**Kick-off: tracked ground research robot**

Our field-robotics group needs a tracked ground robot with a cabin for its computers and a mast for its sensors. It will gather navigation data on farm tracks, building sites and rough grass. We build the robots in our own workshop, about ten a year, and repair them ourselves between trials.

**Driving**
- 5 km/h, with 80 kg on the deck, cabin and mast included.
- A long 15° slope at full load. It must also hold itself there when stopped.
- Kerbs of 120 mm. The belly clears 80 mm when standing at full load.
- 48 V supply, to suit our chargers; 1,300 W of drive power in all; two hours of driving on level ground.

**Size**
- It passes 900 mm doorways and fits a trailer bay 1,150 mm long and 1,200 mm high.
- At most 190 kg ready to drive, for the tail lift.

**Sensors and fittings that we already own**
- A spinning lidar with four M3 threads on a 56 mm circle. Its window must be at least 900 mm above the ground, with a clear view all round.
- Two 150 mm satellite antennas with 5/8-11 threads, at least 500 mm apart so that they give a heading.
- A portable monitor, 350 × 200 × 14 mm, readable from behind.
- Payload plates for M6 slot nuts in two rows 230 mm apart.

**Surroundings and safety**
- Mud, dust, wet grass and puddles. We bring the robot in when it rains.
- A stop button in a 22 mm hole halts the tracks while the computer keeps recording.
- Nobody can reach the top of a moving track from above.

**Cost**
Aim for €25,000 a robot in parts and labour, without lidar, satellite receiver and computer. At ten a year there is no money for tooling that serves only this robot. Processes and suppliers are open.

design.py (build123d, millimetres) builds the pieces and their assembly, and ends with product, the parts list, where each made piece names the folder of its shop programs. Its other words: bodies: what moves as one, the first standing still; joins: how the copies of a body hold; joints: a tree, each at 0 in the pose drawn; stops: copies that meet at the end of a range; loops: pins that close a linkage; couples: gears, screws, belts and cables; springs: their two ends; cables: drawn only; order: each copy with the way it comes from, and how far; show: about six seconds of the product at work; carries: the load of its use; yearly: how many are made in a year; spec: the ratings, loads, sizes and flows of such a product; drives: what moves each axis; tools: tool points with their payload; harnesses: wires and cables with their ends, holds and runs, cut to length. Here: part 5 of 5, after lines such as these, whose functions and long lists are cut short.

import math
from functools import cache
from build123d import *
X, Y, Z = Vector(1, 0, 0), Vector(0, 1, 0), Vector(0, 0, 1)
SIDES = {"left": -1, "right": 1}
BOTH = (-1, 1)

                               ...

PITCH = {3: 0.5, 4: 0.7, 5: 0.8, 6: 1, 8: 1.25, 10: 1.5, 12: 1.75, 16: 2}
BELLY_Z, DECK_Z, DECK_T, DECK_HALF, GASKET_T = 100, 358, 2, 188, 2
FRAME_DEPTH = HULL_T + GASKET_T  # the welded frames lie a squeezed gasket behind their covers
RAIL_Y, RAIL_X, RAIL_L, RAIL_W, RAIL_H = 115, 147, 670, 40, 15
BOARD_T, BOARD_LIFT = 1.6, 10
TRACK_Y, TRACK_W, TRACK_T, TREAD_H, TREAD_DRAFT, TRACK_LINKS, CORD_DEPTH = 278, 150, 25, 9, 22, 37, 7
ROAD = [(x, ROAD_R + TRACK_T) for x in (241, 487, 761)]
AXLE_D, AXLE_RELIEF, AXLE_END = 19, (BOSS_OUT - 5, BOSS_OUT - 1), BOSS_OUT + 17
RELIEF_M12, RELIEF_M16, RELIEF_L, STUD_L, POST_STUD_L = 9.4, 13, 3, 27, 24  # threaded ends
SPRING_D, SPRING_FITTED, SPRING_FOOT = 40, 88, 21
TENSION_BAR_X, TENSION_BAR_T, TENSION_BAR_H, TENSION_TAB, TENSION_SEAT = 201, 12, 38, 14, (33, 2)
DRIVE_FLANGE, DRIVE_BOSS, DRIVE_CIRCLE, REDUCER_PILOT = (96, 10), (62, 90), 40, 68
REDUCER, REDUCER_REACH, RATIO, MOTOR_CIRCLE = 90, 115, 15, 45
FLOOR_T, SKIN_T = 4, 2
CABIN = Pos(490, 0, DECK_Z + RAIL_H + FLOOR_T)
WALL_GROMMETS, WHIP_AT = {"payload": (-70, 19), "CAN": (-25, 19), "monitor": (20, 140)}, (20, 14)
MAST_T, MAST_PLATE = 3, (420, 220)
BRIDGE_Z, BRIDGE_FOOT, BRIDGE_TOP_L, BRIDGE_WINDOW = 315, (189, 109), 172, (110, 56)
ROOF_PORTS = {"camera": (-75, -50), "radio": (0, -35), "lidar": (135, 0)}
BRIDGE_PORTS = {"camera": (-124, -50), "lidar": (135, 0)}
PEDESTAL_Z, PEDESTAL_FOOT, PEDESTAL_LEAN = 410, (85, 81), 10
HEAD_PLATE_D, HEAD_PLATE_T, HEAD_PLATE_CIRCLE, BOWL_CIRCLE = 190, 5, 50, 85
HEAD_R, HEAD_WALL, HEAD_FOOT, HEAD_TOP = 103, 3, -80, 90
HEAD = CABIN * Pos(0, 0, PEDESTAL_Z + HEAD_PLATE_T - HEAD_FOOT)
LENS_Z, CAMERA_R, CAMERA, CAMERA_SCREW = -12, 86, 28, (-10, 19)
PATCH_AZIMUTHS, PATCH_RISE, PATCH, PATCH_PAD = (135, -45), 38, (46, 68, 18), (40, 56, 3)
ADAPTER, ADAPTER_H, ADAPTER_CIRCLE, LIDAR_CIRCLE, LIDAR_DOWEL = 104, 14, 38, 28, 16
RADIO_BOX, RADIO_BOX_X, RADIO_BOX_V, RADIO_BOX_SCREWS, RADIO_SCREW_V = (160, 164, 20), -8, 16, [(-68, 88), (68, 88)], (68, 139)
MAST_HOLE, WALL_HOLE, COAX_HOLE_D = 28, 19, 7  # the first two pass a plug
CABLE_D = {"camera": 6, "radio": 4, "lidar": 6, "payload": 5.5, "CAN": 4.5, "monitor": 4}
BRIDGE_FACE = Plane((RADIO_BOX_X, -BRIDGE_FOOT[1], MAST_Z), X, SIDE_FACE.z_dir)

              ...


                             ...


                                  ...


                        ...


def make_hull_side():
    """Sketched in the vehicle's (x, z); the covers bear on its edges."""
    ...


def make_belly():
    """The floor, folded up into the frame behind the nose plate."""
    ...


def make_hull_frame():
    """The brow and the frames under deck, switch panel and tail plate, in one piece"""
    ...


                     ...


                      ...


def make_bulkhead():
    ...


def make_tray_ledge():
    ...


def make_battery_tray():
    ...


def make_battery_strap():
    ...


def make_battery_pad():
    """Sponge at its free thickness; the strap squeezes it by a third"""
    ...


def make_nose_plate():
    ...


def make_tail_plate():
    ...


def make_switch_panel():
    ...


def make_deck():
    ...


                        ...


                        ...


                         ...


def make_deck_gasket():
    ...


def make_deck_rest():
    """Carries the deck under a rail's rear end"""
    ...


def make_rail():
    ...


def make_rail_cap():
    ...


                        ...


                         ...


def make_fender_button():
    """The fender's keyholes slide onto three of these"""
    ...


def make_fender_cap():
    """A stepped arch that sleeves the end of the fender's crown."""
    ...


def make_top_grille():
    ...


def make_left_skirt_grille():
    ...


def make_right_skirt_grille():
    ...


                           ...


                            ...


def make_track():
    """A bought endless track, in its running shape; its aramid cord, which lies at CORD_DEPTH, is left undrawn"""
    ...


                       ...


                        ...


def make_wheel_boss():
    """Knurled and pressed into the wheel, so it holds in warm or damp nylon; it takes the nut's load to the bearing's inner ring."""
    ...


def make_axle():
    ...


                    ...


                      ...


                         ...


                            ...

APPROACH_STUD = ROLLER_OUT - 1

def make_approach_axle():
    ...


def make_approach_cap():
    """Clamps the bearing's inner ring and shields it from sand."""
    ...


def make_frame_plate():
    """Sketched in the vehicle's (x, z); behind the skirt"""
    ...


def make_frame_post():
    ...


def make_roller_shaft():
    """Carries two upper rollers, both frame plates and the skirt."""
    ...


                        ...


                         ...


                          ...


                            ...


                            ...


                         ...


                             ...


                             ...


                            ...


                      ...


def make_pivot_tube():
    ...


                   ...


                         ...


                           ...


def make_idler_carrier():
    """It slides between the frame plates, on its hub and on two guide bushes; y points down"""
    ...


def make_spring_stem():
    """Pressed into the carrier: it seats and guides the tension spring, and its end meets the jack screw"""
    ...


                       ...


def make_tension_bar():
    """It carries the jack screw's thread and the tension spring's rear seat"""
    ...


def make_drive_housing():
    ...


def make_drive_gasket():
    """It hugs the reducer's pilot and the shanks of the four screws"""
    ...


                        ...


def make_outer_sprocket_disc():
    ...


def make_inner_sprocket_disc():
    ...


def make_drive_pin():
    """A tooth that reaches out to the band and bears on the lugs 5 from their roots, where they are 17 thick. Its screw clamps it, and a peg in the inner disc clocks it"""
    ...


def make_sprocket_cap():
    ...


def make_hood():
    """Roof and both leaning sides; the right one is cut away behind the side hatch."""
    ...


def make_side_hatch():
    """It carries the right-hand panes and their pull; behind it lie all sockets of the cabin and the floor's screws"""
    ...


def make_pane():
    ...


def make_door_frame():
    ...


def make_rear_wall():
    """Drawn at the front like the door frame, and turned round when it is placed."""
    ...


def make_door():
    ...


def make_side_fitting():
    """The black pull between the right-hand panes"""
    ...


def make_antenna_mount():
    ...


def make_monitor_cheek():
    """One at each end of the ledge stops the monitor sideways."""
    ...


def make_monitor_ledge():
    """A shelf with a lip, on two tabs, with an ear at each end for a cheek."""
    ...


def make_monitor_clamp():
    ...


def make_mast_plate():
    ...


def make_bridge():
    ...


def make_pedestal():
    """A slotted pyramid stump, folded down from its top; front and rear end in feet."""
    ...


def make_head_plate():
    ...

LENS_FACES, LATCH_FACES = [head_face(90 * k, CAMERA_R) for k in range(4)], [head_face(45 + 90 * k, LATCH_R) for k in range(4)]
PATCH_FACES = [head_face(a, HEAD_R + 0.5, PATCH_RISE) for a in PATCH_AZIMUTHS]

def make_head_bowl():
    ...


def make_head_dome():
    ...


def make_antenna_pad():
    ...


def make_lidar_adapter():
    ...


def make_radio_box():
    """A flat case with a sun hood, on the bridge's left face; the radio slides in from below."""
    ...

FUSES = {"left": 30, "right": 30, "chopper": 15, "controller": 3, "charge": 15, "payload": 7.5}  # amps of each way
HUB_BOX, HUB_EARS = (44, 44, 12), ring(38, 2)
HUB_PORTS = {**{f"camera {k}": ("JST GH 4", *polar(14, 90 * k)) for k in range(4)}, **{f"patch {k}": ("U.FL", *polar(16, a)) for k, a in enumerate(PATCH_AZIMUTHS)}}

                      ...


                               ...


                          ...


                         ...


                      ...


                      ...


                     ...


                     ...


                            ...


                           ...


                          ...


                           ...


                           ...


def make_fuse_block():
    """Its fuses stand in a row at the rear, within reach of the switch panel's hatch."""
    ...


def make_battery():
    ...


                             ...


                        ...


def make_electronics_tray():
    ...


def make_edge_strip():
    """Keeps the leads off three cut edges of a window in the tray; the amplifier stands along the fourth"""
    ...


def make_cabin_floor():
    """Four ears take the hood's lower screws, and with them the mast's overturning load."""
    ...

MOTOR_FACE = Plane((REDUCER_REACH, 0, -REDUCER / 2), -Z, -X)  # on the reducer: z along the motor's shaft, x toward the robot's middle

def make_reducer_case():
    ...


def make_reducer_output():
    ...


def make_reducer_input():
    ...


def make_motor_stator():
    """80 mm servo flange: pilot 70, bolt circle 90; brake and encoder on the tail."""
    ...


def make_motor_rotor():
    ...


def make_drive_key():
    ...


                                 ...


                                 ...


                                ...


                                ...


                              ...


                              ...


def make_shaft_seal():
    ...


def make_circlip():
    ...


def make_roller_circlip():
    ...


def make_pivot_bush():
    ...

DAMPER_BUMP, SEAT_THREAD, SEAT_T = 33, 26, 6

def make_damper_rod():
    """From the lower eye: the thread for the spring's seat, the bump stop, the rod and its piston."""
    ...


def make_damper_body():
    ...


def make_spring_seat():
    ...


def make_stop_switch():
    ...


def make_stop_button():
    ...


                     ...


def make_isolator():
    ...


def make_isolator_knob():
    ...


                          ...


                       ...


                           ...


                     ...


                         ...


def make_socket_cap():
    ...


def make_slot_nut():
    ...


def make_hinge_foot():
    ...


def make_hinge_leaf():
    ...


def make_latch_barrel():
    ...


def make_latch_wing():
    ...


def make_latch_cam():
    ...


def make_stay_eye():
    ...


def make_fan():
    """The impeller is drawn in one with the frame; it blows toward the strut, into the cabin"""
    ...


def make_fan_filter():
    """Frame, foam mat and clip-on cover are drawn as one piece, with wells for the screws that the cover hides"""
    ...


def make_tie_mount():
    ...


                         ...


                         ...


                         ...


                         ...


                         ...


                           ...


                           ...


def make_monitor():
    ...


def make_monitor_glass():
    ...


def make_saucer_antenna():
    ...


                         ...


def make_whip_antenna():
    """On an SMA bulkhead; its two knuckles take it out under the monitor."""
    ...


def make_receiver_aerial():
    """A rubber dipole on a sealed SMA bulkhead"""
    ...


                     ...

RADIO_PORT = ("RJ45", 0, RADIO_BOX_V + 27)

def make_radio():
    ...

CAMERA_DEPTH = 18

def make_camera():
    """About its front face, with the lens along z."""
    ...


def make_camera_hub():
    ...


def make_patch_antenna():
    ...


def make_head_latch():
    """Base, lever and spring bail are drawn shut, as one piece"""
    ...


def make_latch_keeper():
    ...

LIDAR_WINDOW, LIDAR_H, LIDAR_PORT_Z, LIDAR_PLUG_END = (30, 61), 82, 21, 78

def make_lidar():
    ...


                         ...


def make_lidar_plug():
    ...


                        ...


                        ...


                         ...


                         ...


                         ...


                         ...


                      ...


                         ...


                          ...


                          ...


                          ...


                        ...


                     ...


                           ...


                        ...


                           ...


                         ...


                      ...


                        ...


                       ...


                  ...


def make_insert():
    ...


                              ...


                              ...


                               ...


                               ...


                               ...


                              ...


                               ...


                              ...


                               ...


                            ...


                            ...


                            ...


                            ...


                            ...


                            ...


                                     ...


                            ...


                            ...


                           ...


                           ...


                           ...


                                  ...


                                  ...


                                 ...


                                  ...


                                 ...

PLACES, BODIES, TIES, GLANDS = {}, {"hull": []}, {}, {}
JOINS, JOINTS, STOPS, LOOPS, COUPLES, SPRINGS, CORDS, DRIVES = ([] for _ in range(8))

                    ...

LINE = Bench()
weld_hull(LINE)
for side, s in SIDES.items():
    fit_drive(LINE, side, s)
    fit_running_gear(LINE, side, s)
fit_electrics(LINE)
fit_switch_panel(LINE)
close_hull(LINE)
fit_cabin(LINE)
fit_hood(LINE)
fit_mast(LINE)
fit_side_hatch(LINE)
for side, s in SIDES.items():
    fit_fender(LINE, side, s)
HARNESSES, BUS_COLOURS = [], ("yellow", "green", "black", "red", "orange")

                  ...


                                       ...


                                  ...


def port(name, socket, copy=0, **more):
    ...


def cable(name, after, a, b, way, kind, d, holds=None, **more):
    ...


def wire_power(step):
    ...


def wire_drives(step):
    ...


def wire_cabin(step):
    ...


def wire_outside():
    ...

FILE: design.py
def wire_mast():
    span, side = level(BRIDGE_Z), on_cabin(BRIDGE_FACE)
    hub = on_cabin(level(PEDESTAL_Z + HEAD_PLATE_T))

    def hub_port(name, **more): return terminal("Camera hub-1", HUB_PORTS[name][0], point(hub, *HUB_PORTS[name][1:], HUB_BOX[2]), Z, keyed="marker sleeves", **more)
    cable("Radio cable", "@mast", terminal("Radio-1", RADIO_PORT[0], point(side, *RADIO_PORT[1:], 2.4), -side.z_dir, row=side.y_dir), port("Network switch", "radio"),
          [70, "gland", 160], "Cat6 slim", CABLE_D["radio"], {"gland": GLANDS["radio"]})
    cable("Camera cable", "@mast", terminal("Camera hub-1", "lead", hub.origin, -Z), port("Computer", "cameras"),
          [325, cab(-35, -24, 384), cab(-73, -46, 380), *through(span, BRIDGE_PORTS["camera"], 8, -7), "gland", 240, cab(0, 10, 135)], "blue USB cable", CABLE_D["camera"], {"gland": GLANDS["camera"]}, amps=1.2)
    for k, face in enumerate(LENS_FACES):
        cable(f"Camera lead {k + 1}", "@mast", terminal(f"Camera-{k + 1}", "lead", spot_of(HEAD, point(face, 0, LENS_Z, -CAMERA_DEPTH)), -face.z_dir), hub_port(f"camera {k}", row=Y), [90], "USB cable", 2.5, amps=0.2)
    for k, (face, azimuth) in enumerate(zip(PATCH_FACES, PATCH_AZIMUTHS)):
        cable(f"Patch coax {k + 1}", "@mast", terminal(f"Patch antenna-{k + 1}", "lead", spot_of(HEAD, point(face, 0, 0, PATCH_PAD[2])), -face.z_dir),
              hub_port(f"patch {k}", exit=Vector(*polar(1, azimuth))), [200], "coax", 1.13)
    plug = spot_of(HEAD, (LIDAR_PLUG_END, 0, HEAD_TOP + ADAPTER_H + LIDAR_PORT_Z))
    cable("Lidar cable", "@dome", terminal("Lidar-1", "M12 8", plug, X, drawn="Lidar plug-1"), port("Lidar interface", "lidar"),
          [158, "tape", 315, *through(span, BRIDGE_PORTS["lidar"], 4, -7), "gland", 140], "black Cat6 lidar cable", CABLE_D["lidar"],
          {"gland": GLANDS["lidar"], "tape": {"by": "tape", "on": "Head bowl-1", "at": spot_of(HEAD, (*polar(HEAD_R + 3.2, 23), -3)), "along": Z}}, amps=0.8)


wire_power("@electronics")
wire_drives("@electronics")
wire_cabin("@cabin")
wire_outside()
wire_mast()


# ======== Pieces

STEEL, SHEET_STEEL, SHAFT_STEEL, ALLOY_STEEL = "mild steel S235", "steel DC01", "steel C45", "alloy steel 42CrMo4"
SHEET_ALLOY, BAR_ALLOY = "aluminium 5052-H32", "aluminium 6061-T6"
BLACK, PALE, BLACK_PLASTIC, WHITE_PLASTIC = "#222226 paint", "#cfcbc9 paint", "#26262a plastic", "#f0eeee plastic"
MADE = {
    (STEEL, BLACK): ["Belly", "Bulkhead", "Deck rest", "Tray ledge", "Battery tray", "Nose plate", "Tail plate", "Switch panel", "Pivot tube", "Arm hub"],
    ("structural steel S355", BLACK): ["Hull side", "Hull frame", "Deck", "Side rib", "Short rib", "Frame plate", "Front arm plate", "Arm plate", "Outer sprocket disc", "Inner sprocket disc"],
    (SHEET_STEEL, BLACK): ["Left fender", "Right fender"],
    (SHEET_ALLOY, "aluminium"): ["Electronics tray", "Cabin floor"],
    (STEEL, "zinc steel"): ["Battery strap", "Tension bar", "Sprocket cap", "Idler hub", "Frame spacer", "Roller spacer", "Approach spacer", "Approach collar", "Fender button"],
    (SHAFT_STEEL, "zinc steel"): ["Axle", "Approach axle", "Drive shaft", "Drive pin", "Spring stem", "Stud collar"],
    (ALLOY_STEEL, "zinc steel"): ["Frame post", "Roller shaft"],
    (ALLOY_STEEL, "nickel"): ["Pivot sleeve", "Lower eye spacer", "Upper eye spacer", "Guide bush"],
    ("spring steel", BLACK): ["Spring", "Front spring", "Tension spring"],
    (BAR_ALLOY, "aluminium"): ["Wheel boss", "Approach cap", "Lidar adapter"],
    (BAR_ALLOY, "black anodised aluminium"): ["Idler carrier", "Drive housing", "Head plate"],
    ("aluminium 6063-T6", "black anodised aluminium"): ["Rail"],
    (SHEET_ALLOY, PALE): ["Hood", "Side hatch", "Door frame", "Rear wall", "Mast plate", "Bridge", "Pedestal", "Monitor ledge"],
    (SHEET_ALLOY, "#a9aab6 paint"): ["Door"],
    ("PA6", BLACK_PLASTIC): ["Road wheel", "Idler wheel", "Approach roller", "Upper roller"],
    ("PA12", BLACK_PLASTIC): ["Rail cap", "Fender cap", "Top grille", "Left skirt grille", "Right skirt grille", "Side fitting", "Monitor clamp"],
    ("PA12", "#3c3a3a plastic"): ["Radio box", "Monitor cheek"],
    ("PA12", WHITE_PLASTIC): ["Head bowl", "Head dome", "Antenna mount"],
    ("acrylic", "#252528 plastic"): ["Pane"],
    ("foam", "black rubber"): ["Nose gasket", "Tail gasket", "Panel gasket", "Deck gasket", "Drive gasket", "Battery pad", "Antenna pad"],
    ("FR4", "green plastic"): ["Controller board", "Power board"],
}


def thread(male, d, pitch, start, end): return {"male": male, "d": d, "pitch": pitch, "from": list(start), "to": list(end)}
def axial(male, d, z0, z1, pitch=None): return [thread(male, d, pitch or PITCH[d], (0, 0, z0), (0, 0, z1))]
def tapped(d, plane, spots, w0, w1): return [thread(False, d, PITCH[d], point(plane, u, v, w0), point(plane, u, v, w1)) for u, v in spots]
def bought(name, finish, material, grams, **more): return {"bought": name, "finish": finish, "material": material, "grams": grams, **more}


REDUCER_NAME = "right-angle hollow-shaft gearbox reducer, size 90, 15:1, 120 N m"
MOTOR_NAME = "brushless servo motor 48 V 650 W, 80 mm flange, with 48 V spring-applied brake of 4 N m, 1024-line encoder, Hall sensors and thermistor"
DAMPER_NAME, LIDAR_NAME = "hydraulic coil-over shock absorber 132 x 31", "spinning lidar, 128 lines, 24 V 18 W"
STOP_NAME, ISOLATOR_NAME = "latching emergency stop switch 22 mm, normally closed, 60 V 3 A", "rotary battery isolator switch 60 V 100 A"
HINGE_NAME, LATCH_NAME, MONITOR_NAME = "stainless butt hinge 36 mm", "quarter-turn wing latch M12", "portable monitor 15 inch, USB-C, 5 V 8 W"
CODINGS = {"Charge": "L-coded, 4 pins, 63 V 16 A", "CAN": "A-coded, 5 pins, 60 V 4 A", "Payload": "T-coded, 4 pins, 63 V 12 A"}
BOUGHT = {
    "Reducer case": bought(REDUCER_NAME, "aluminium", "aluminium", 2900,
                           threads=tapped(6, Plane.XY, ring(DRIVE_CIRCLE, 4, 45), 0, -15) + tapped(5, MOTOR_FACE, ring(MOTOR_CIRCLE, 4, 45), 0, 13)),
    "Reducer output": bought(REDUCER_NAME, "steel", "steel", 800),
    "Reducer input": bought(REDUCER_NAME, "steel", "steel", 520),
    "Motor stator": bought(MOTOR_NAME, BLACK, "aluminium", 2900),
    "Motor rotor": bought(MOTOR_NAME, "steel", "steel", 900),
    "Drive key": bought("parallel key DIN 6885 A 8x7x45", "steel", "steel", 19),
    "Circlip": bought("circlip DIN 471 25x1.2", "blackened steel", "spring steel", 2, flexible=True),
    "Roller circlip": bought("circlip DIN 472 42x1.75", "blackened steel", "spring steel", 5, flexible=True),
    "Shaft seal": bought("radial shaft seal 35x52x7", "black rubber", "rubber NBR", 14),
    "Pivot bush": bought("flanged polymer plain bearing 16x18x17", "grey plastic", "acetal (POM)", 2),
    "Track": bought(f"endless rubber track {TRACK_W} x 60 x {TRACK_LINKS} with aramid cord, drive lugs 75 Shore A", "#62666d rubber", "rubber NR", 9300),
    "Hub bearing inner": bought("sealed deep-groove ball bearing 6002-2RS 15x32x9", "steel", "steel", 10),
    "Hub bearing outer": bought("sealed deep-groove ball bearing 6002-2RS 15x32x9", "steel", "steel", 20),
    "Drive bearing inner": {"bought": "BEARING 6205"}, "Drive bearing outer": {"bought": "BEARING 6205"},
    "Roller bearing inner": bought("double-row ball bearing 3004-2RS 20x42x16", "steel", "steel", 30),
    "Roller bearing outer": bought("double-row ball bearing 3004-2RS 20x42x16", "steel", "steel", 60),
    "Damper body": bought(DAMPER_NAME, "black anodised aluminium", "aluminium", 110),
    "Damper rod": bought(DAMPER_NAME, "chrome", "steel", 130, threads=axial(True, SEAT_THREAD, 12, SPRING_FOOT + 3, 1)),
    "Spring seat": bought("preload ring nut M26x1 for a coil-over damper", "black anodised aluminium", "aluminium", 10, threads=axial(False, SEAT_THREAD, -SEAT_T, 0, 1)),
    "Left edge trim": bought("push-on edge trim band with clip core, 1.5 mm sheet, 0.97 m", "#b8432f rubber", "rubber EPDM", 85),
    "Right edge trim": bought("push-on edge trim band with clip core, 1.5 mm sheet, 0.97 m", "#b8432f rubber", "rubber EPDM", 85),
    "Battery": bought("LiFePO4 battery pack 48 V 30 Ah with BMS protection (60 A, 120 A for 10 s), thermistor and carrying handle", "#2b3a55 paint", "steel", 15000),
    "Main fuse": bought("fuse holder with slow MIDI fuse 58 V 50 A", BLACK_PLASTIC, "PA6", 60),
    "Fuse block": bought("fuse block 58 V 100 A with minus bar, slow fuses " + ", ".join(f"{amps} A" for amps in FUSES.values()), BLACK_PLASTIC, "PA6", 220),
    "Contactor": bought("two-pole DC contactor 60 V 80 A with mirror contact, coil 48 V 4 W", BLACK_PLASTIC, "PA6", 480),
    "Precharge resistor": bought("aluminium-housed wirewound resistor 220 ohm 25 W", "aluminium", "aluminium", 25),
    "Brake chopper": bought("braking shunt regulator 57 V 500 W with built-in resistor and thermal cut-out", "aluminium", "aluminium", 900),
    "Charge diode": bought("ideal diode module 80 V 20 A", BLACK_PLASTIC, "PA6", 20),
    "Amplifier": bought("servo amplifier 48 V 20 A, 50 A peak for 3 s, CAN, with Hall and encoder inputs, logic supply and safe torque off", "black anodised aluminium", "aluminium", 450),
    "Receiver": bought("2.4 GHz radio control receiver, S.BUS, 5 V, with SMA aerial socket", BLACK_PLASTIC, "ABS", 18),
    "Receiver aerial": bought("2.4 GHz rubber dipole antenna on a sealed SMA bulkhead", BLACK_PLASTIC, "ABS", 12, threads=axial(True, 6.35, 0, -9, 0.706)),
    "Computer": bought("embedded AI computer 24 V 60 W with CAN, Wi-Fi and two USB-C ports of 3 A", "black anodised aluminium", "aluminium", 1500),
    "Lidar interface": bought("lidar interface box 24 V", "aluminium", "aluminium", 110),
    "Network switch": bought("gigabit Ethernet switch with PoE, 24 V 4 W", "grey paint", "steel", 220),
    "GNSS receiver": bought("dual-antenna RTK GNSS receiver 12 V 3 W", "aluminium", "aluminium", 250),
    "Converter 24 V": bought("DC-DC converter 48 V to 24 V 6 A", "aluminium", "aluminium", 280),
    "Converter 12 V": bought("DC-DC converter 48 V to 12 V 3 A", "aluminium", "aluminium", 110),
    "Stop switch": bought(STOP_NAME, BLACK_PLASTIC, "PA6", 25, threads=axial(True, 22, 0, -16, 1)),
    "Stop button": bought(STOP_NAME, "#c0281e plastic", "PA6", 12),
    "Stop nut": bought("panel nut M22x1", BLACK_PLASTIC, "PA6", 2, threads=axial(False, 22, 0, 5, 1)),
    "Isolator": bought(ISOLATOR_NAME, BLACK_PLASTIC, "PA6", 110),
    "Isolator knob": bought(ISOLATOR_NAME, BLACK_PLASTIC, "PA6", 15),
    **{f"{name} socket": bought(f"sealed M12 panel socket, {kind}", "nickel", "brass", 22, threads=axial(True, 16, 0, -15, 1) + axial(True, 12, 3, 12, 1)) for name, kind in CODINGS.items()},
    **{f"{name} plug": bought(f"M12 cable plug, {CODINGS[name]}", BLACK_PLASTIC, "PA6", 20, threads=axial(False, 12, 3, 13, 1)) for name in ("CAN", "Payload")},
    "Socket cap": bought("screw cap M12x1 for a socket", BLACK_PLASTIC, "PA6", 3, threads=axial(False, 12, 3, 13, 1)),
    "Post washer": bought("heavy washer DIN 7349 M12", "zinc steel", "steel", 27),
    "Jack washer": bought("heavy washer DIN 7349 M10", "zinc steel", "steel", 13),
    "Sealing washer": bought("bonded seal washer M5, steel and NBR", "zinc steel", "steel", 0.4),
    "Slot nut": bought("T-slot nut M6, slot 8", "zinc steel", "steel", 15, threads=axial(False, 6, 2, -6)),
    "Hinge foot": bought(HINGE_NAME, "stainless steel", "stainless steel 304", 11),
    "Hinge leaf": bought(HINGE_NAME, "stainless steel", "stainless steel 304", 11),
    "Latch barrel": bought(LATCH_NAME, "chrome", "zinc", 12, threads=axial(True, 12, SKIN_T, -8.9, 1)),
    "Latch wing": bought(LATCH_NAME, "chrome", "zinc", 18, threads=axial(False, 3, -11, -3)),
    "Latch cam": bought("cranked cam for a quarter-turn latch", "zinc steel", "steel", 7),
    "Stay eye": bought("eye nut M4", "stainless steel", "stainless steel 304", 7, threads=axial(False, 4, 0, 6.5)),
    "Fan": bought("axial fan 50x50x15, 12 V 1.2 W", BLACK_PLASTIC, "PBT-GF30", 25),
    "Fan filter": bought("fan filter 50 mm with foam mat and clip-on cover", BLACK_PLASTIC, "ABS", 8),
    "Tie mount": bought("adhesive cable tie mount 19x19", WHITE_PLASTIC, "PA6", 0.7),
    "Edge strip": bought("rubber grommet strip for 2.5 mm sheet, 0.17 m", "black rubber", "rubber EPDM", 2),
    "Mast grommet": bought("rubber grommet 22x28x3", "black rubber", "rubber EPDM", 3),
    **{f"{kind} gland {CABLE_D[name]}": bought(f"split sealing grommet {CABLE_D[name]}x{hole}x{t}, IP54", "black rubber", "rubber EPDM", grams)
       for kind, names, hole, t, grams in (("Roof", ROOF_PORTS, MAST_HOLE, MAST_T, 7), ("Wall", WALL_GROMMETS, WALL_HOLE, SKIN_T, 2)) for name in names},
    "Coax grommet": bought("rubber grommet 2.8x7x2", "black rubber", "rubber EPDM", 0.4),
    "Monitor": bought(MONITOR_NAME, "#2a2b2c plastic", "ABS", 700),
    "Monitor glass": bought(MONITOR_NAME, "#0c0e12 plastic", "PC", 100),
    "Saucer antenna": bought("GNSS survey antenna 150 mm, 5/8-11 mount", WHITE_PLASTIC, "ASA", 380, threads=axial(False, 15.875, 0, 22, 2.309)),
    "Antenna bolt": bought("hexagon bolt 5/8-11 UNC x 2-1/4", "stainless steel", "stainless steel 304", 115, threads=axial(True, 15.875, 0, -57.15, 2.309)),
    "Whip antenna": bought("swivel whip antenna on an SMA bulkhead", BLACK_PLASTIC, "ABS", 14, threads=axial(True, 6.35, 0, -9, 0.706)),
    "Whip nut": bought("SMA panel nut 1/4-36", "brass", "brass", 0.5, threads=axial(False, 6.35, 0, 2, 0.706)),
    "Radio": bought("mesh radio router, PoE 24 V 8 W", "black anodised aluminium", "aluminium", 280,
                    threads=tapped(3, Plane.XY, [(0, v) for v in RADIO_SCREW_V], RADIO_BOX[2] - 2, RADIO_BOX[2] - 10)),
    "Camera": bought("wide-angle USB camera 5 V 1 W with M12 lens", "#101012 plastic", "aluminium", 35),
    "Camera hub": bought("USB camera hub with LTE modem, 5 V 2 W", BLACK_PLASTIC, "ABS", 40),
    "Patch antenna": bought("adhesive LTE panel antenna 68x46x18", "#dcdce0 plastic", "ASA", 45),
    "Head latch": bought("stainless toggle latch clip 48 mm", "stainless steel", "stainless steel 304", 14),
    "Latch keeper": bought("keeper plate for a toggle latch", "stainless steel", "stainless steel 304", 4),
    "Lidar": bought(LIDAR_NAME, "aluminium", "aluminium", 430, threads=tapped(3, Plane.XY, ring(LIDAR_CIRCLE, 4, 45), 0, 7)),
    "Lidar window": bought(LIDAR_NAME, "#0a0a0c plastic", "PC", 30),
    "Lidar plug": bought("circular lidar cable plug, 8 pins", BLACK_PLASTIC, "PA6", 15, threads=axial(False, 12, 45, 54, 1)),
    "Thin nut M10": {"bought": "ISO4035 M10"}, "Latch nut": {"bought": "ISO4035 M12x1"}, "Thin nut M16": {"bought": "ISO4035 M16x1"},
    "Cover standoff": {"bought": f"STANDOFF M5x{FRAME_DEPTH}"}, "Clamp washer": {"bought": "ISO7089 M8"}, "Stay stud": {"bought": "STUD M4x8"}, "Floor stud": {"bought": "STUD M4x15"},
    "Standoff": {"bought": f"STANDOFF M3x{BOARD_LIFT}"}, "Bridge stud": {"bought": "STUD M4x12"}, "Dowel": {"bought": "ISO2338 3x10"}, "Insert": {"bought": "INSERT M4x8"},
}
BOUGHT["Lidar"]["threads"].append(thread(True, 12, 1, (45, 0, LIDAR_PORT_Z), (53, 0, LIDAR_PORT_Z)))
CUT_THREADS = {
    "Axle": [t for end in BOTH for t in axial(True, 12, end * AXLE_RELIEF[1], end * AXLE_END)],
    "Approach axle": [t for end in BOTH for t in axial(True, 12, end * (APPROACH_STUD + RELIEF_L), end * AXLE_END)],
    "Tension bar": axial(False, 10, -TENSION_SEAT[1], -TENSION_BAR_T),
}
STANDARDS = {"Cap screw": "ISO4762", "Button screw": "ISO7380", "Countersunk screw": "ISO10642", "Tapping screw": "TAPPING", "Hex bolt": "ISO4017", "Lock nut": "ISO10511", "Clinch nut": "CLINCH"}
PIECES = {name: {"folder": name.lower().replace(" ", "_"), "material": material, "finish": finish} for (material, finish), names in MADE.items() for name in names} | BOUGHT
PIECES |= {name: PIECES[name] | {"threads": threads} for name, threads in CUT_THREADS.items()}
PIECES |= {name: {"bought": f"{STANDARDS[kind]} {size}"} for name in PLACES for kind, _, size in [name.rpartition(" ")] if kind in STANDARDS}


def copies(name, piece): return [place * piece for place in PLACES[name]]


if __name__ == "__main__":
    assembly = Compound(children=[
        *copies("Belly", make_belly()),  # Belly
        *copies("Cover standoff", make_cover_standoff()),  # Cover standoff
        *copies("Battery tray", make_battery_tray()),  # Battery tray
        *copies("Hull side", make_hull_side()),  # Hull side
        *copies("Clinch nut M5", make_clinch_nut_m5()),  # Clinch nut M5
        *copies("Bulkhead", make_bulkhead()),  # Bulkhead
        *copies("Hull frame", make_hull_frame()),  # Hull frame
        *copies("Deck rest", make_deck_rest()),  # Deck rest
        *copies("Side rib", make_side_rib()),  # Side rib
        *copies("Short rib", make_short_rib()),  # Short rib
        *copies("Tray ledge", make_tray_ledge()),  # Tray ledge
        *copies("Fender button", make_fender_button()),  # Fender button
        *copies("Button screw M5x10", make_button_screw_m5x10()),  # Button screw M5x10
        *copies("Reducer case", make_reducer_case()),  # Reducer case
        *copies("Reducer output", make_reducer_output()),  # Reducer output
        *copies("Reducer input", make_reducer_input()),  # Reducer input
        *copies("Motor stator", make_motor_stator()),  # Motor stator
        *copies("Motor rotor", make_motor_rotor()),  # Motor rotor
        *copies("Cap screw M5x20", make_cap_screw_m5x20()),  # Cap screw M5x20
        *copies("Drive housing", make_drive_housing()),  # Drive housing
        *copies("Drive bearing inner", make_drive_bearing_inner()),  # Drive bearing inner
        *copies("Drive bearing outer", make_drive_bearing_outer()),  # Drive bearing outer
        *copies("Shaft seal", make_shaft_seal()),  # Shaft seal
        *copies("Drive shaft", make_drive_shaft()),  # Drive shaft
        *copies("Circlip", make_circlip()),  # Circlip
        *copies("Drive key", make_drive_key()),  # Drive key
        *copies("Drive gasket", make_drive_gasket()),  # Drive gasket
        *copies("Cap screw M6x25", make_cap_screw_m6x25()),  # Cap screw M6x25
        *copies("Inner sprocket disc", make_inner_sprocket_disc()),  # Inner sprocket disc
        *copies("Drive pin", make_drive_pin()),  # Drive pin
        *copies("Outer sprocket disc", make_outer_sprocket_disc()),  # Outer sprocket disc
        *copies("Countersunk screw M10x90", make_countersunk_screw_m10x90()),  # Countersunk screw M10x90
        *copies("Sprocket cap", make_sprocket_cap()),  # Sprocket cap
        *copies("Cap screw M6x20", make_cap_screw_m6x20()),  # Cap screw M6x20
        *copies("Frame post", make_frame_post()),  # Frame post
        *copies("Roller shaft", make_roller_shaft()),  # Roller shaft
        *copies("Stud collar", make_stud_collar()),  # Stud collar
        *copies("Lock nut M12", make_lock_nut_m12()),  # Lock nut M12
        *copies("Upper roller", make_upper_roller()),  # Upper roller
        *copies("Roller bearing inner", make_roller_bearing_inner()),  # Roller bearing inner
        *copies("Roller bearing outer", make_roller_bearing_outer()),  # Roller bearing outer
        *copies("Roller circlip", make_roller_circlip()),  # Roller circlip
        *copies("Roller spacer", make_roller_spacer()),  # Roller spacer
        *copies("Frame plate", make_frame_plate()),  # Frame plate
        *copies("Frame spacer", make_frame_spacer()),  # Frame spacer
        *copies("Tension bar", make_tension_bar()),  # Tension bar
        *copies("Jack washer", make_jack_washer()),  # Jack washer
        *copies("Hex bolt M10x45", make_hex_bolt_m10x45()),  # Hex bolt M10x45
        *copies("Thin nut M10", make_thin_nut_m10()),  # Thin nut M10
        *copies("Post washer", make_post_washer()),  # Post washer
        *copies("Lock nut M16", make_lock_nut_m16()),  # Lock nut M16
        *copies("Pivot tube", make_pivot_tube()),  # Pivot tube
        *copies("Front arm plate", make_front_arm_plate()),  # Front arm plate
        *copies("Arm hub", make_arm_hub()),  # Arm hub
        *copies("Pivot bush", make_pivot_bush()),  # Pivot bush
        *copies("Pivot sleeve", make_pivot_sleeve()),  # Pivot sleeve
        *copies("Damper body", make_damper_body()),  # Damper body
        *copies("Damper rod", make_damper_rod()),  # Damper rod
        *copies("Spring", make_spring()),  # Spring
        *copies("Front spring", make_front_spring()),  # Front spring
        *copies("Spring seat", make_spring_seat()),  # Spring seat
        *copies("Lower eye spacer", make_lower_eye_spacer()),  # Lower eye spacer
        *copies("Upper eye spacer", make_upper_eye_spacer()),  # Upper eye spacer
        *copies("Hex bolt M8x65", make_hex_bolt_m8x65()),  # Hex bolt M8x65
        *copies("Lock nut M8", make_lock_nut_m8()),  # Lock nut M8
        *copies("Hub bearing inner", make_hub_bearing_inner()),  # Hub bearing inner
        *copies("Hub bearing outer", make_hub_bearing_outer()),  # Hub bearing outer
        *copies("Axle", make_axle()),  # Axle
        *copies("Road wheel", make_road_wheel()),  # Road wheel
        *copies("Wheel boss", make_wheel_boss()),  # Wheel boss
        *copies("Approach spacer", make_approach_spacer()),  # Approach spacer
        *copies("Approach axle", make_approach_axle()),  # Approach axle
        *copies("Approach collar", make_approach_collar()),  # Approach collar
        *copies("Approach roller", make_approach_roller()),  # Approach roller
        *copies("Approach cap", make_approach_cap()),  # Approach cap
        *copies("Hex bolt M10x80", make_hex_bolt_m10x80()),  # Hex bolt M10x80
        *copies("Lock nut M10", make_lock_nut_m10()),  # Lock nut M10
        *copies("Hex bolt M8x80", make_hex_bolt_m8x80()),  # Hex bolt M8x80
        *copies("Arm plate", make_arm_plate()),  # Arm plate
        *copies("Idler carrier", make_idler_carrier()),  # Idler carrier
        *copies("Idler hub", make_idler_hub()),  # Idler hub
        *copies("Spring stem", make_spring_stem()),  # Spring stem
        *copies("Tension spring", make_tension_spring()),  # Tension spring
        *copies("Guide bush", make_guide_bush()),  # Guide bush
        *copies("Idler wheel", make_idler_wheel()),  # Idler wheel
        *copies("Clamp washer", make_clamp_washer()),  # Clamp washer
        *copies("Hex bolt M8x25", make_hex_bolt_m8x25()),  # Hex bolt M8x25
        *copies("Track", make_track()),  # Track
        *copies("Battery", make_battery()),  # Battery
        *copies("Battery strap", make_battery_strap()),  # Battery strap
        *copies("Battery pad", make_battery_pad()),  # Battery pad
        *copies("Sealing washer", make_sealing_washer()),  # Sealing washer
        *copies("Electronics tray", make_electronics_tray()),  # Electronics tray
        *copies("Clinch nut M4", make_clinch_nut_m4()),  # Clinch nut M4
        *copies("Edge strip", make_edge_strip()),  # Edge strip
        *copies("Standoff", make_standoff()),  # Standoff
        *copies("Controller board", make_controller_board()),  # Controller board
        *copies("Button screw M3x6", make_button_screw_m3x6()),  # Button screw M3x6
        *copies("Main fuse", make_main_fuse()),  # Main fuse
        *copies("Fuse block", make_fuse_block()),  # Fuse block
        *copies("Contactor", make_contactor()),  # Contactor
        *copies("Precharge resistor", make_precharge_resistor()),  # Precharge resistor
        *copies("Brake chopper", make_brake_chopper()),  # Brake chopper
        *copies("Charge diode", make_charge_diode()),  # Charge diode
        *copies("Amplifier", make_amplifier()),  # Amplifier
        *copies("Receiver", make_receiver()),  # Receiver
        *copies("Receiver aerial", make_receiver_aerial()),  # Receiver aerial
        *copies("Button screw M4x8", make_button_screw_m4x8()),  # Button screw M4x8
        *copies("Tie mount", make_tie_mount()),  # Tie mount
        *copies("Button screw M5x8", make_button_screw_m5x8()),  # Button screw M5x8
        *copies("Switch panel", make_switch_panel()),  # Switch panel
        *copies("Stop switch", make_stop_switch()),  # Stop switch
        *copies("Stop button", make_stop_button()),  # Stop button
        *copies("Stop nut", make_stop_nut()),  # Stop nut
        *copies("Isolator", make_isolator()),  # Isolator
        *copies("Isolator knob", make_isolator_knob()),  # Isolator knob
        *copies("Button screw M4x10", make_button_screw_m4x10()),  # Button screw M4x10
        *copies("Charge socket", make_charge_socket()),  # Charge socket
        *copies("CAN socket", make_can_socket()),  # CAN socket
        *copies("Payload socket", make_payload_socket()),  # Payload socket
        *copies("Thin nut M16", make_thin_nut_m16()),  # Thin nut M16
        *copies("Socket cap", make_socket_cap()),  # Socket cap
        *copies("Panel gasket", make_panel_gasket()),  # Panel gasket
        *copies("Nose gasket", make_nose_gasket()),  # Nose gasket
        *copies("Tail gasket", make_tail_gasket()),  # Tail gasket
        *copies("Deck gasket", make_deck_gasket()),  # Deck gasket
        *copies("Nose plate", make_nose_plate()),  # Nose plate
        *copies("Tail plate", make_tail_plate()),  # Tail plate
        *copies("Deck", make_deck()),  # Deck
        *copies("Rail", make_rail()),  # Rail
        *copies("Slot nut", make_slot_nut()),  # Slot nut
        *copies("Cap screw M5x10", make_cap_screw_m5x10()),  # Cap screw M5x10
        *copies("Rail cap", make_rail_cap()),  # Rail cap
        *copies("Cabin floor", make_cabin_floor()),  # Cabin floor
        *copies("Floor stud", make_floor_stud()),  # Floor stud
        *copies("Power board", make_power_board()),  # Power board
        *copies("Door frame", make_door_frame()),  # Door frame
        *copies("Stay stud", make_stay_stud()),  # Stay stud
        *copies("Stay eye", make_stay_eye()),  # Stay eye
        *copies("Lock nut M4", make_lock_nut_m4()),  # Lock nut M4
        *copies("Rear wall", make_rear_wall()),  # Rear wall
        *copies("Wall gland 4", make_wall_gland_4()),  # Wall gland 4
        *copies("Wall gland 4.5", make_wall_gland_4_5()),  # Wall gland 4.5
        *copies("Wall gland 5.5", make_wall_gland_5_5()),  # Wall gland 5.5
        *copies("Whip antenna", make_whip_antenna()),  # Whip antenna
        *copies("Whip nut", make_whip_nut()),  # Whip nut
        *copies("Monitor ledge", make_monitor_ledge()),  # Monitor ledge
        *copies("Monitor clamp", make_monitor_clamp()),  # Monitor clamp
        *copies("Insert", make_insert()),  # Insert
        *copies("Tapping screw 3.5x9.5", make_tapping_screw_3_5x9_5()),  # Tapping screw 3.5x9.5

        *copies("Door", make_door()),  # Door
        *copies("Clinch nut M3", make_clinch_nut_m3()),  # Clinch nut M3
        *copies("Fan", make_fan()),  # Fan
        *copies("Fan filter", make_fan_filter()),  # Fan filter
        *copies("Tapping screw 4.2x13", make_tapping_screw_4_2x13()),  # Tapping screw 4.2x13
        *copies("Latch barrel", make_latch_barrel()),  # Latch barrel
        *copies("Latch wing", make_latch_wing()),  # Latch wing
        *copies("Latch nut", make_latch_nut()),  # Latch nut
        *copies("Hinge foot", make_hinge_foot()),  # Hinge foot
        *copies("Hinge leaf", make_hinge_leaf()),  # Hinge leaf
        *copies("Button screw M3x5", make_button_screw_m3x5()),  # Button screw M3x5
        *copies("Latch cam", make_latch_cam()),  # Latch cam
        *copies("Computer", make_computer()),  # Computer
        *copies("Lidar interface", make_lidar_interface()),  # Lidar interface
        *copies("Network switch", make_network_switch()),  # Network switch
        *copies("GNSS receiver", make_gnss_receiver()),  # GNSS receiver
        *copies("Converter 24 V", make_converter_24_v()),  # Converter 24 V
        *copies("Converter 12 V", make_converter_12_v()),  # Converter 12 V
        *copies("Button screw M6x12", make_button_screw_m6x12()),  # Button screw M6x12
        *copies("CAN plug", make_can_plug()),  # CAN plug
        *copies("Payload plug", make_payload_plug()),  # Payload plug
        *copies("Hood", make_hood()),  # Hood
        *copies("Side hatch", make_side_hatch()),  # Side hatch
        *copies("Pane", make_pane()),  # Pane
        *copies("Coax grommet", make_coax_grommet()),  # Coax grommet
        *copies("Antenna mount", make_antenna_mount()),  # Antenna mount
        *copies("Side fitting", make_side_fitting()),  # Side fitting
        *copies("Button screw M4x12", make_button_screw_m4x12()),  # Button screw M4x12
        *copies("Monitor", make_monitor()),  # Monitor
        *copies("Monitor glass", make_monitor_glass()),  # Monitor glass
        *copies("Monitor cheek", make_monitor_cheek()),  # Monitor cheek
        *copies("Cap screw M4x10", make_cap_screw_m4x10()),  # Cap screw M4x10
        *copies("Mast plate", make_mast_plate()),  # Mast plate
        *copies("Bridge stud", make_bridge_stud()),  # Bridge stud
        *copies("Mast grommet", make_mast_grommet()),  # Mast grommet
        *copies("Roof gland 4", make_roof_gland_4()),  # Roof gland 4
        *copies("Roof gland 6", make_roof_gland_6()),  # Roof gland 6
        *copies("Bridge", make_bridge()),  # Bridge
        *copies("Pedestal", make_pedestal()),  # Pedestal
        *copies("Radio box", make_radio_box()),  # Radio box
        *copies("Radio", make_radio()),  # Radio
        *copies("Tapping screw 3.5x13", make_tapping_screw_3_5x13()),  # Tapping screw 3.5x13
        *copies("Head plate", make_head_plate()),  # Head plate
        *copies("Camera hub", make_camera_hub()),  # Camera hub
        *copies("Head bowl", make_head_bowl()),  # Head bowl
        *copies("Button screw M4x16", make_button_screw_m4x16()),  # Button screw M4x16
        *copies("Camera", make_camera()),  # Camera
        *copies("Tapping screw 2.9x9.5", make_tapping_screw_2_9x9_5()),  # Tapping screw 2.9x9.5
        *copies("Saucer antenna", make_saucer_antenna()),  # Saucer antenna
        *copies("Antenna bolt", make_antenna_bolt()),  # Antenna bolt
        *copies("Lidar adapter", make_lidar_adapter()),  # Lidar adapter
        *copies("Dowel", make_dowel()),  # Dowel
        *copies("Lidar", make_lidar()),  # Lidar
        *copies("Lidar window", make_lidar_window()),  # Lidar window
        *copies("Cap screw M3x12", make_cap_screw_m3x12()),  # Cap screw M3x12
        *copies("Lidar plug", make_lidar_plug()),  # Lidar plug
        *copies("Head dome", make_head_dome()),  # Head dome
        *copies("Antenna pad", make_antenna_pad()),  # Antenna pad
        *copies("Patch antenna", make_patch_antenna()),  # Patch antenna
        *copies("Latch keeper", make_latch_keeper()),  # Latch keeper
        *copies("Tapping screw 2.2x6.5", make_tapping_screw_2_2x6_5()),  # Tapping screw 2.2x6.5
        *copies("Head latch", make_head_latch()),  # Head latch
        *copies("Left fender", make_left_fender()),  # Left fender
        *copies("Top grille", make_top_grille()),  # Top grille
        *copies("Left skirt grille", make_left_skirt_grille()),  # Left skirt grille
        *copies("Fender cap", make_fender_cap()),  # Fender cap
        *copies("Left edge trim", make_left_edge_trim()),  # Left edge trim
        *copies("Right fender", make_right_fender()),  # Right fender
        *copies("Right skirt grille", make_right_skirt_grille()),  # Right skirt grille
        *copies("Right edge trim", make_right_edge_trim()),  # Right edge trim
    ])

ARMS = [[f"{side} arm {k + 1}" for side in SIDES] for k in range(len(ROAD))]
product = {
    "name": "Tracked ground research robot",
    "yearly": 10,
    "pieces": PIECES,
    "bodies": BODIES,
    "joins": JOINS,
    "joints": JOINTS,
    "stops": STOPS,
    "loops": LOOPS,
    "couples": COUPLES,
    "springs": SPRINGS,
    "cables": CORDS,
    "drives": DRIVES,
    "tools": [{"on": "Rail-1", "at": [CABIN.position.X, 0, DECK_Z + RAIL_H], "payload_kg": 80}],  # the base's rating, of which the upper works use up a part
    "carries": [{"on": ["Rail-1", "Rail-2"], "newtons": 800}],
    "harnesses": HARNESSES,
    "order": LINE.steps,
    "show": [{"move": {"left track": 360, "right track": 360}, "seconds": 1.2, "steady": True},
             *[{"move": {"left track": 600 + 240 * k, "right track": 600 + 240 * k, **{arm: 14 * (n == k) for n, pair in enumerate(ARMS) for arm in pair}}, "seconds": 0.8, "steady": True} for k in range(4)],
               {"move": {"left track": 780, "right track": 1860}, "seconds": 1.8, "steady": True}],
    "spec": {"size": [None, 778, None], "grams": 160000, "volts": 48, "watts": 1300, "run_hours": 2,
             "loads": [{"joint": drive["joint"], "newton_metres": drive["peak"]} for drive in DRIVES]},
}
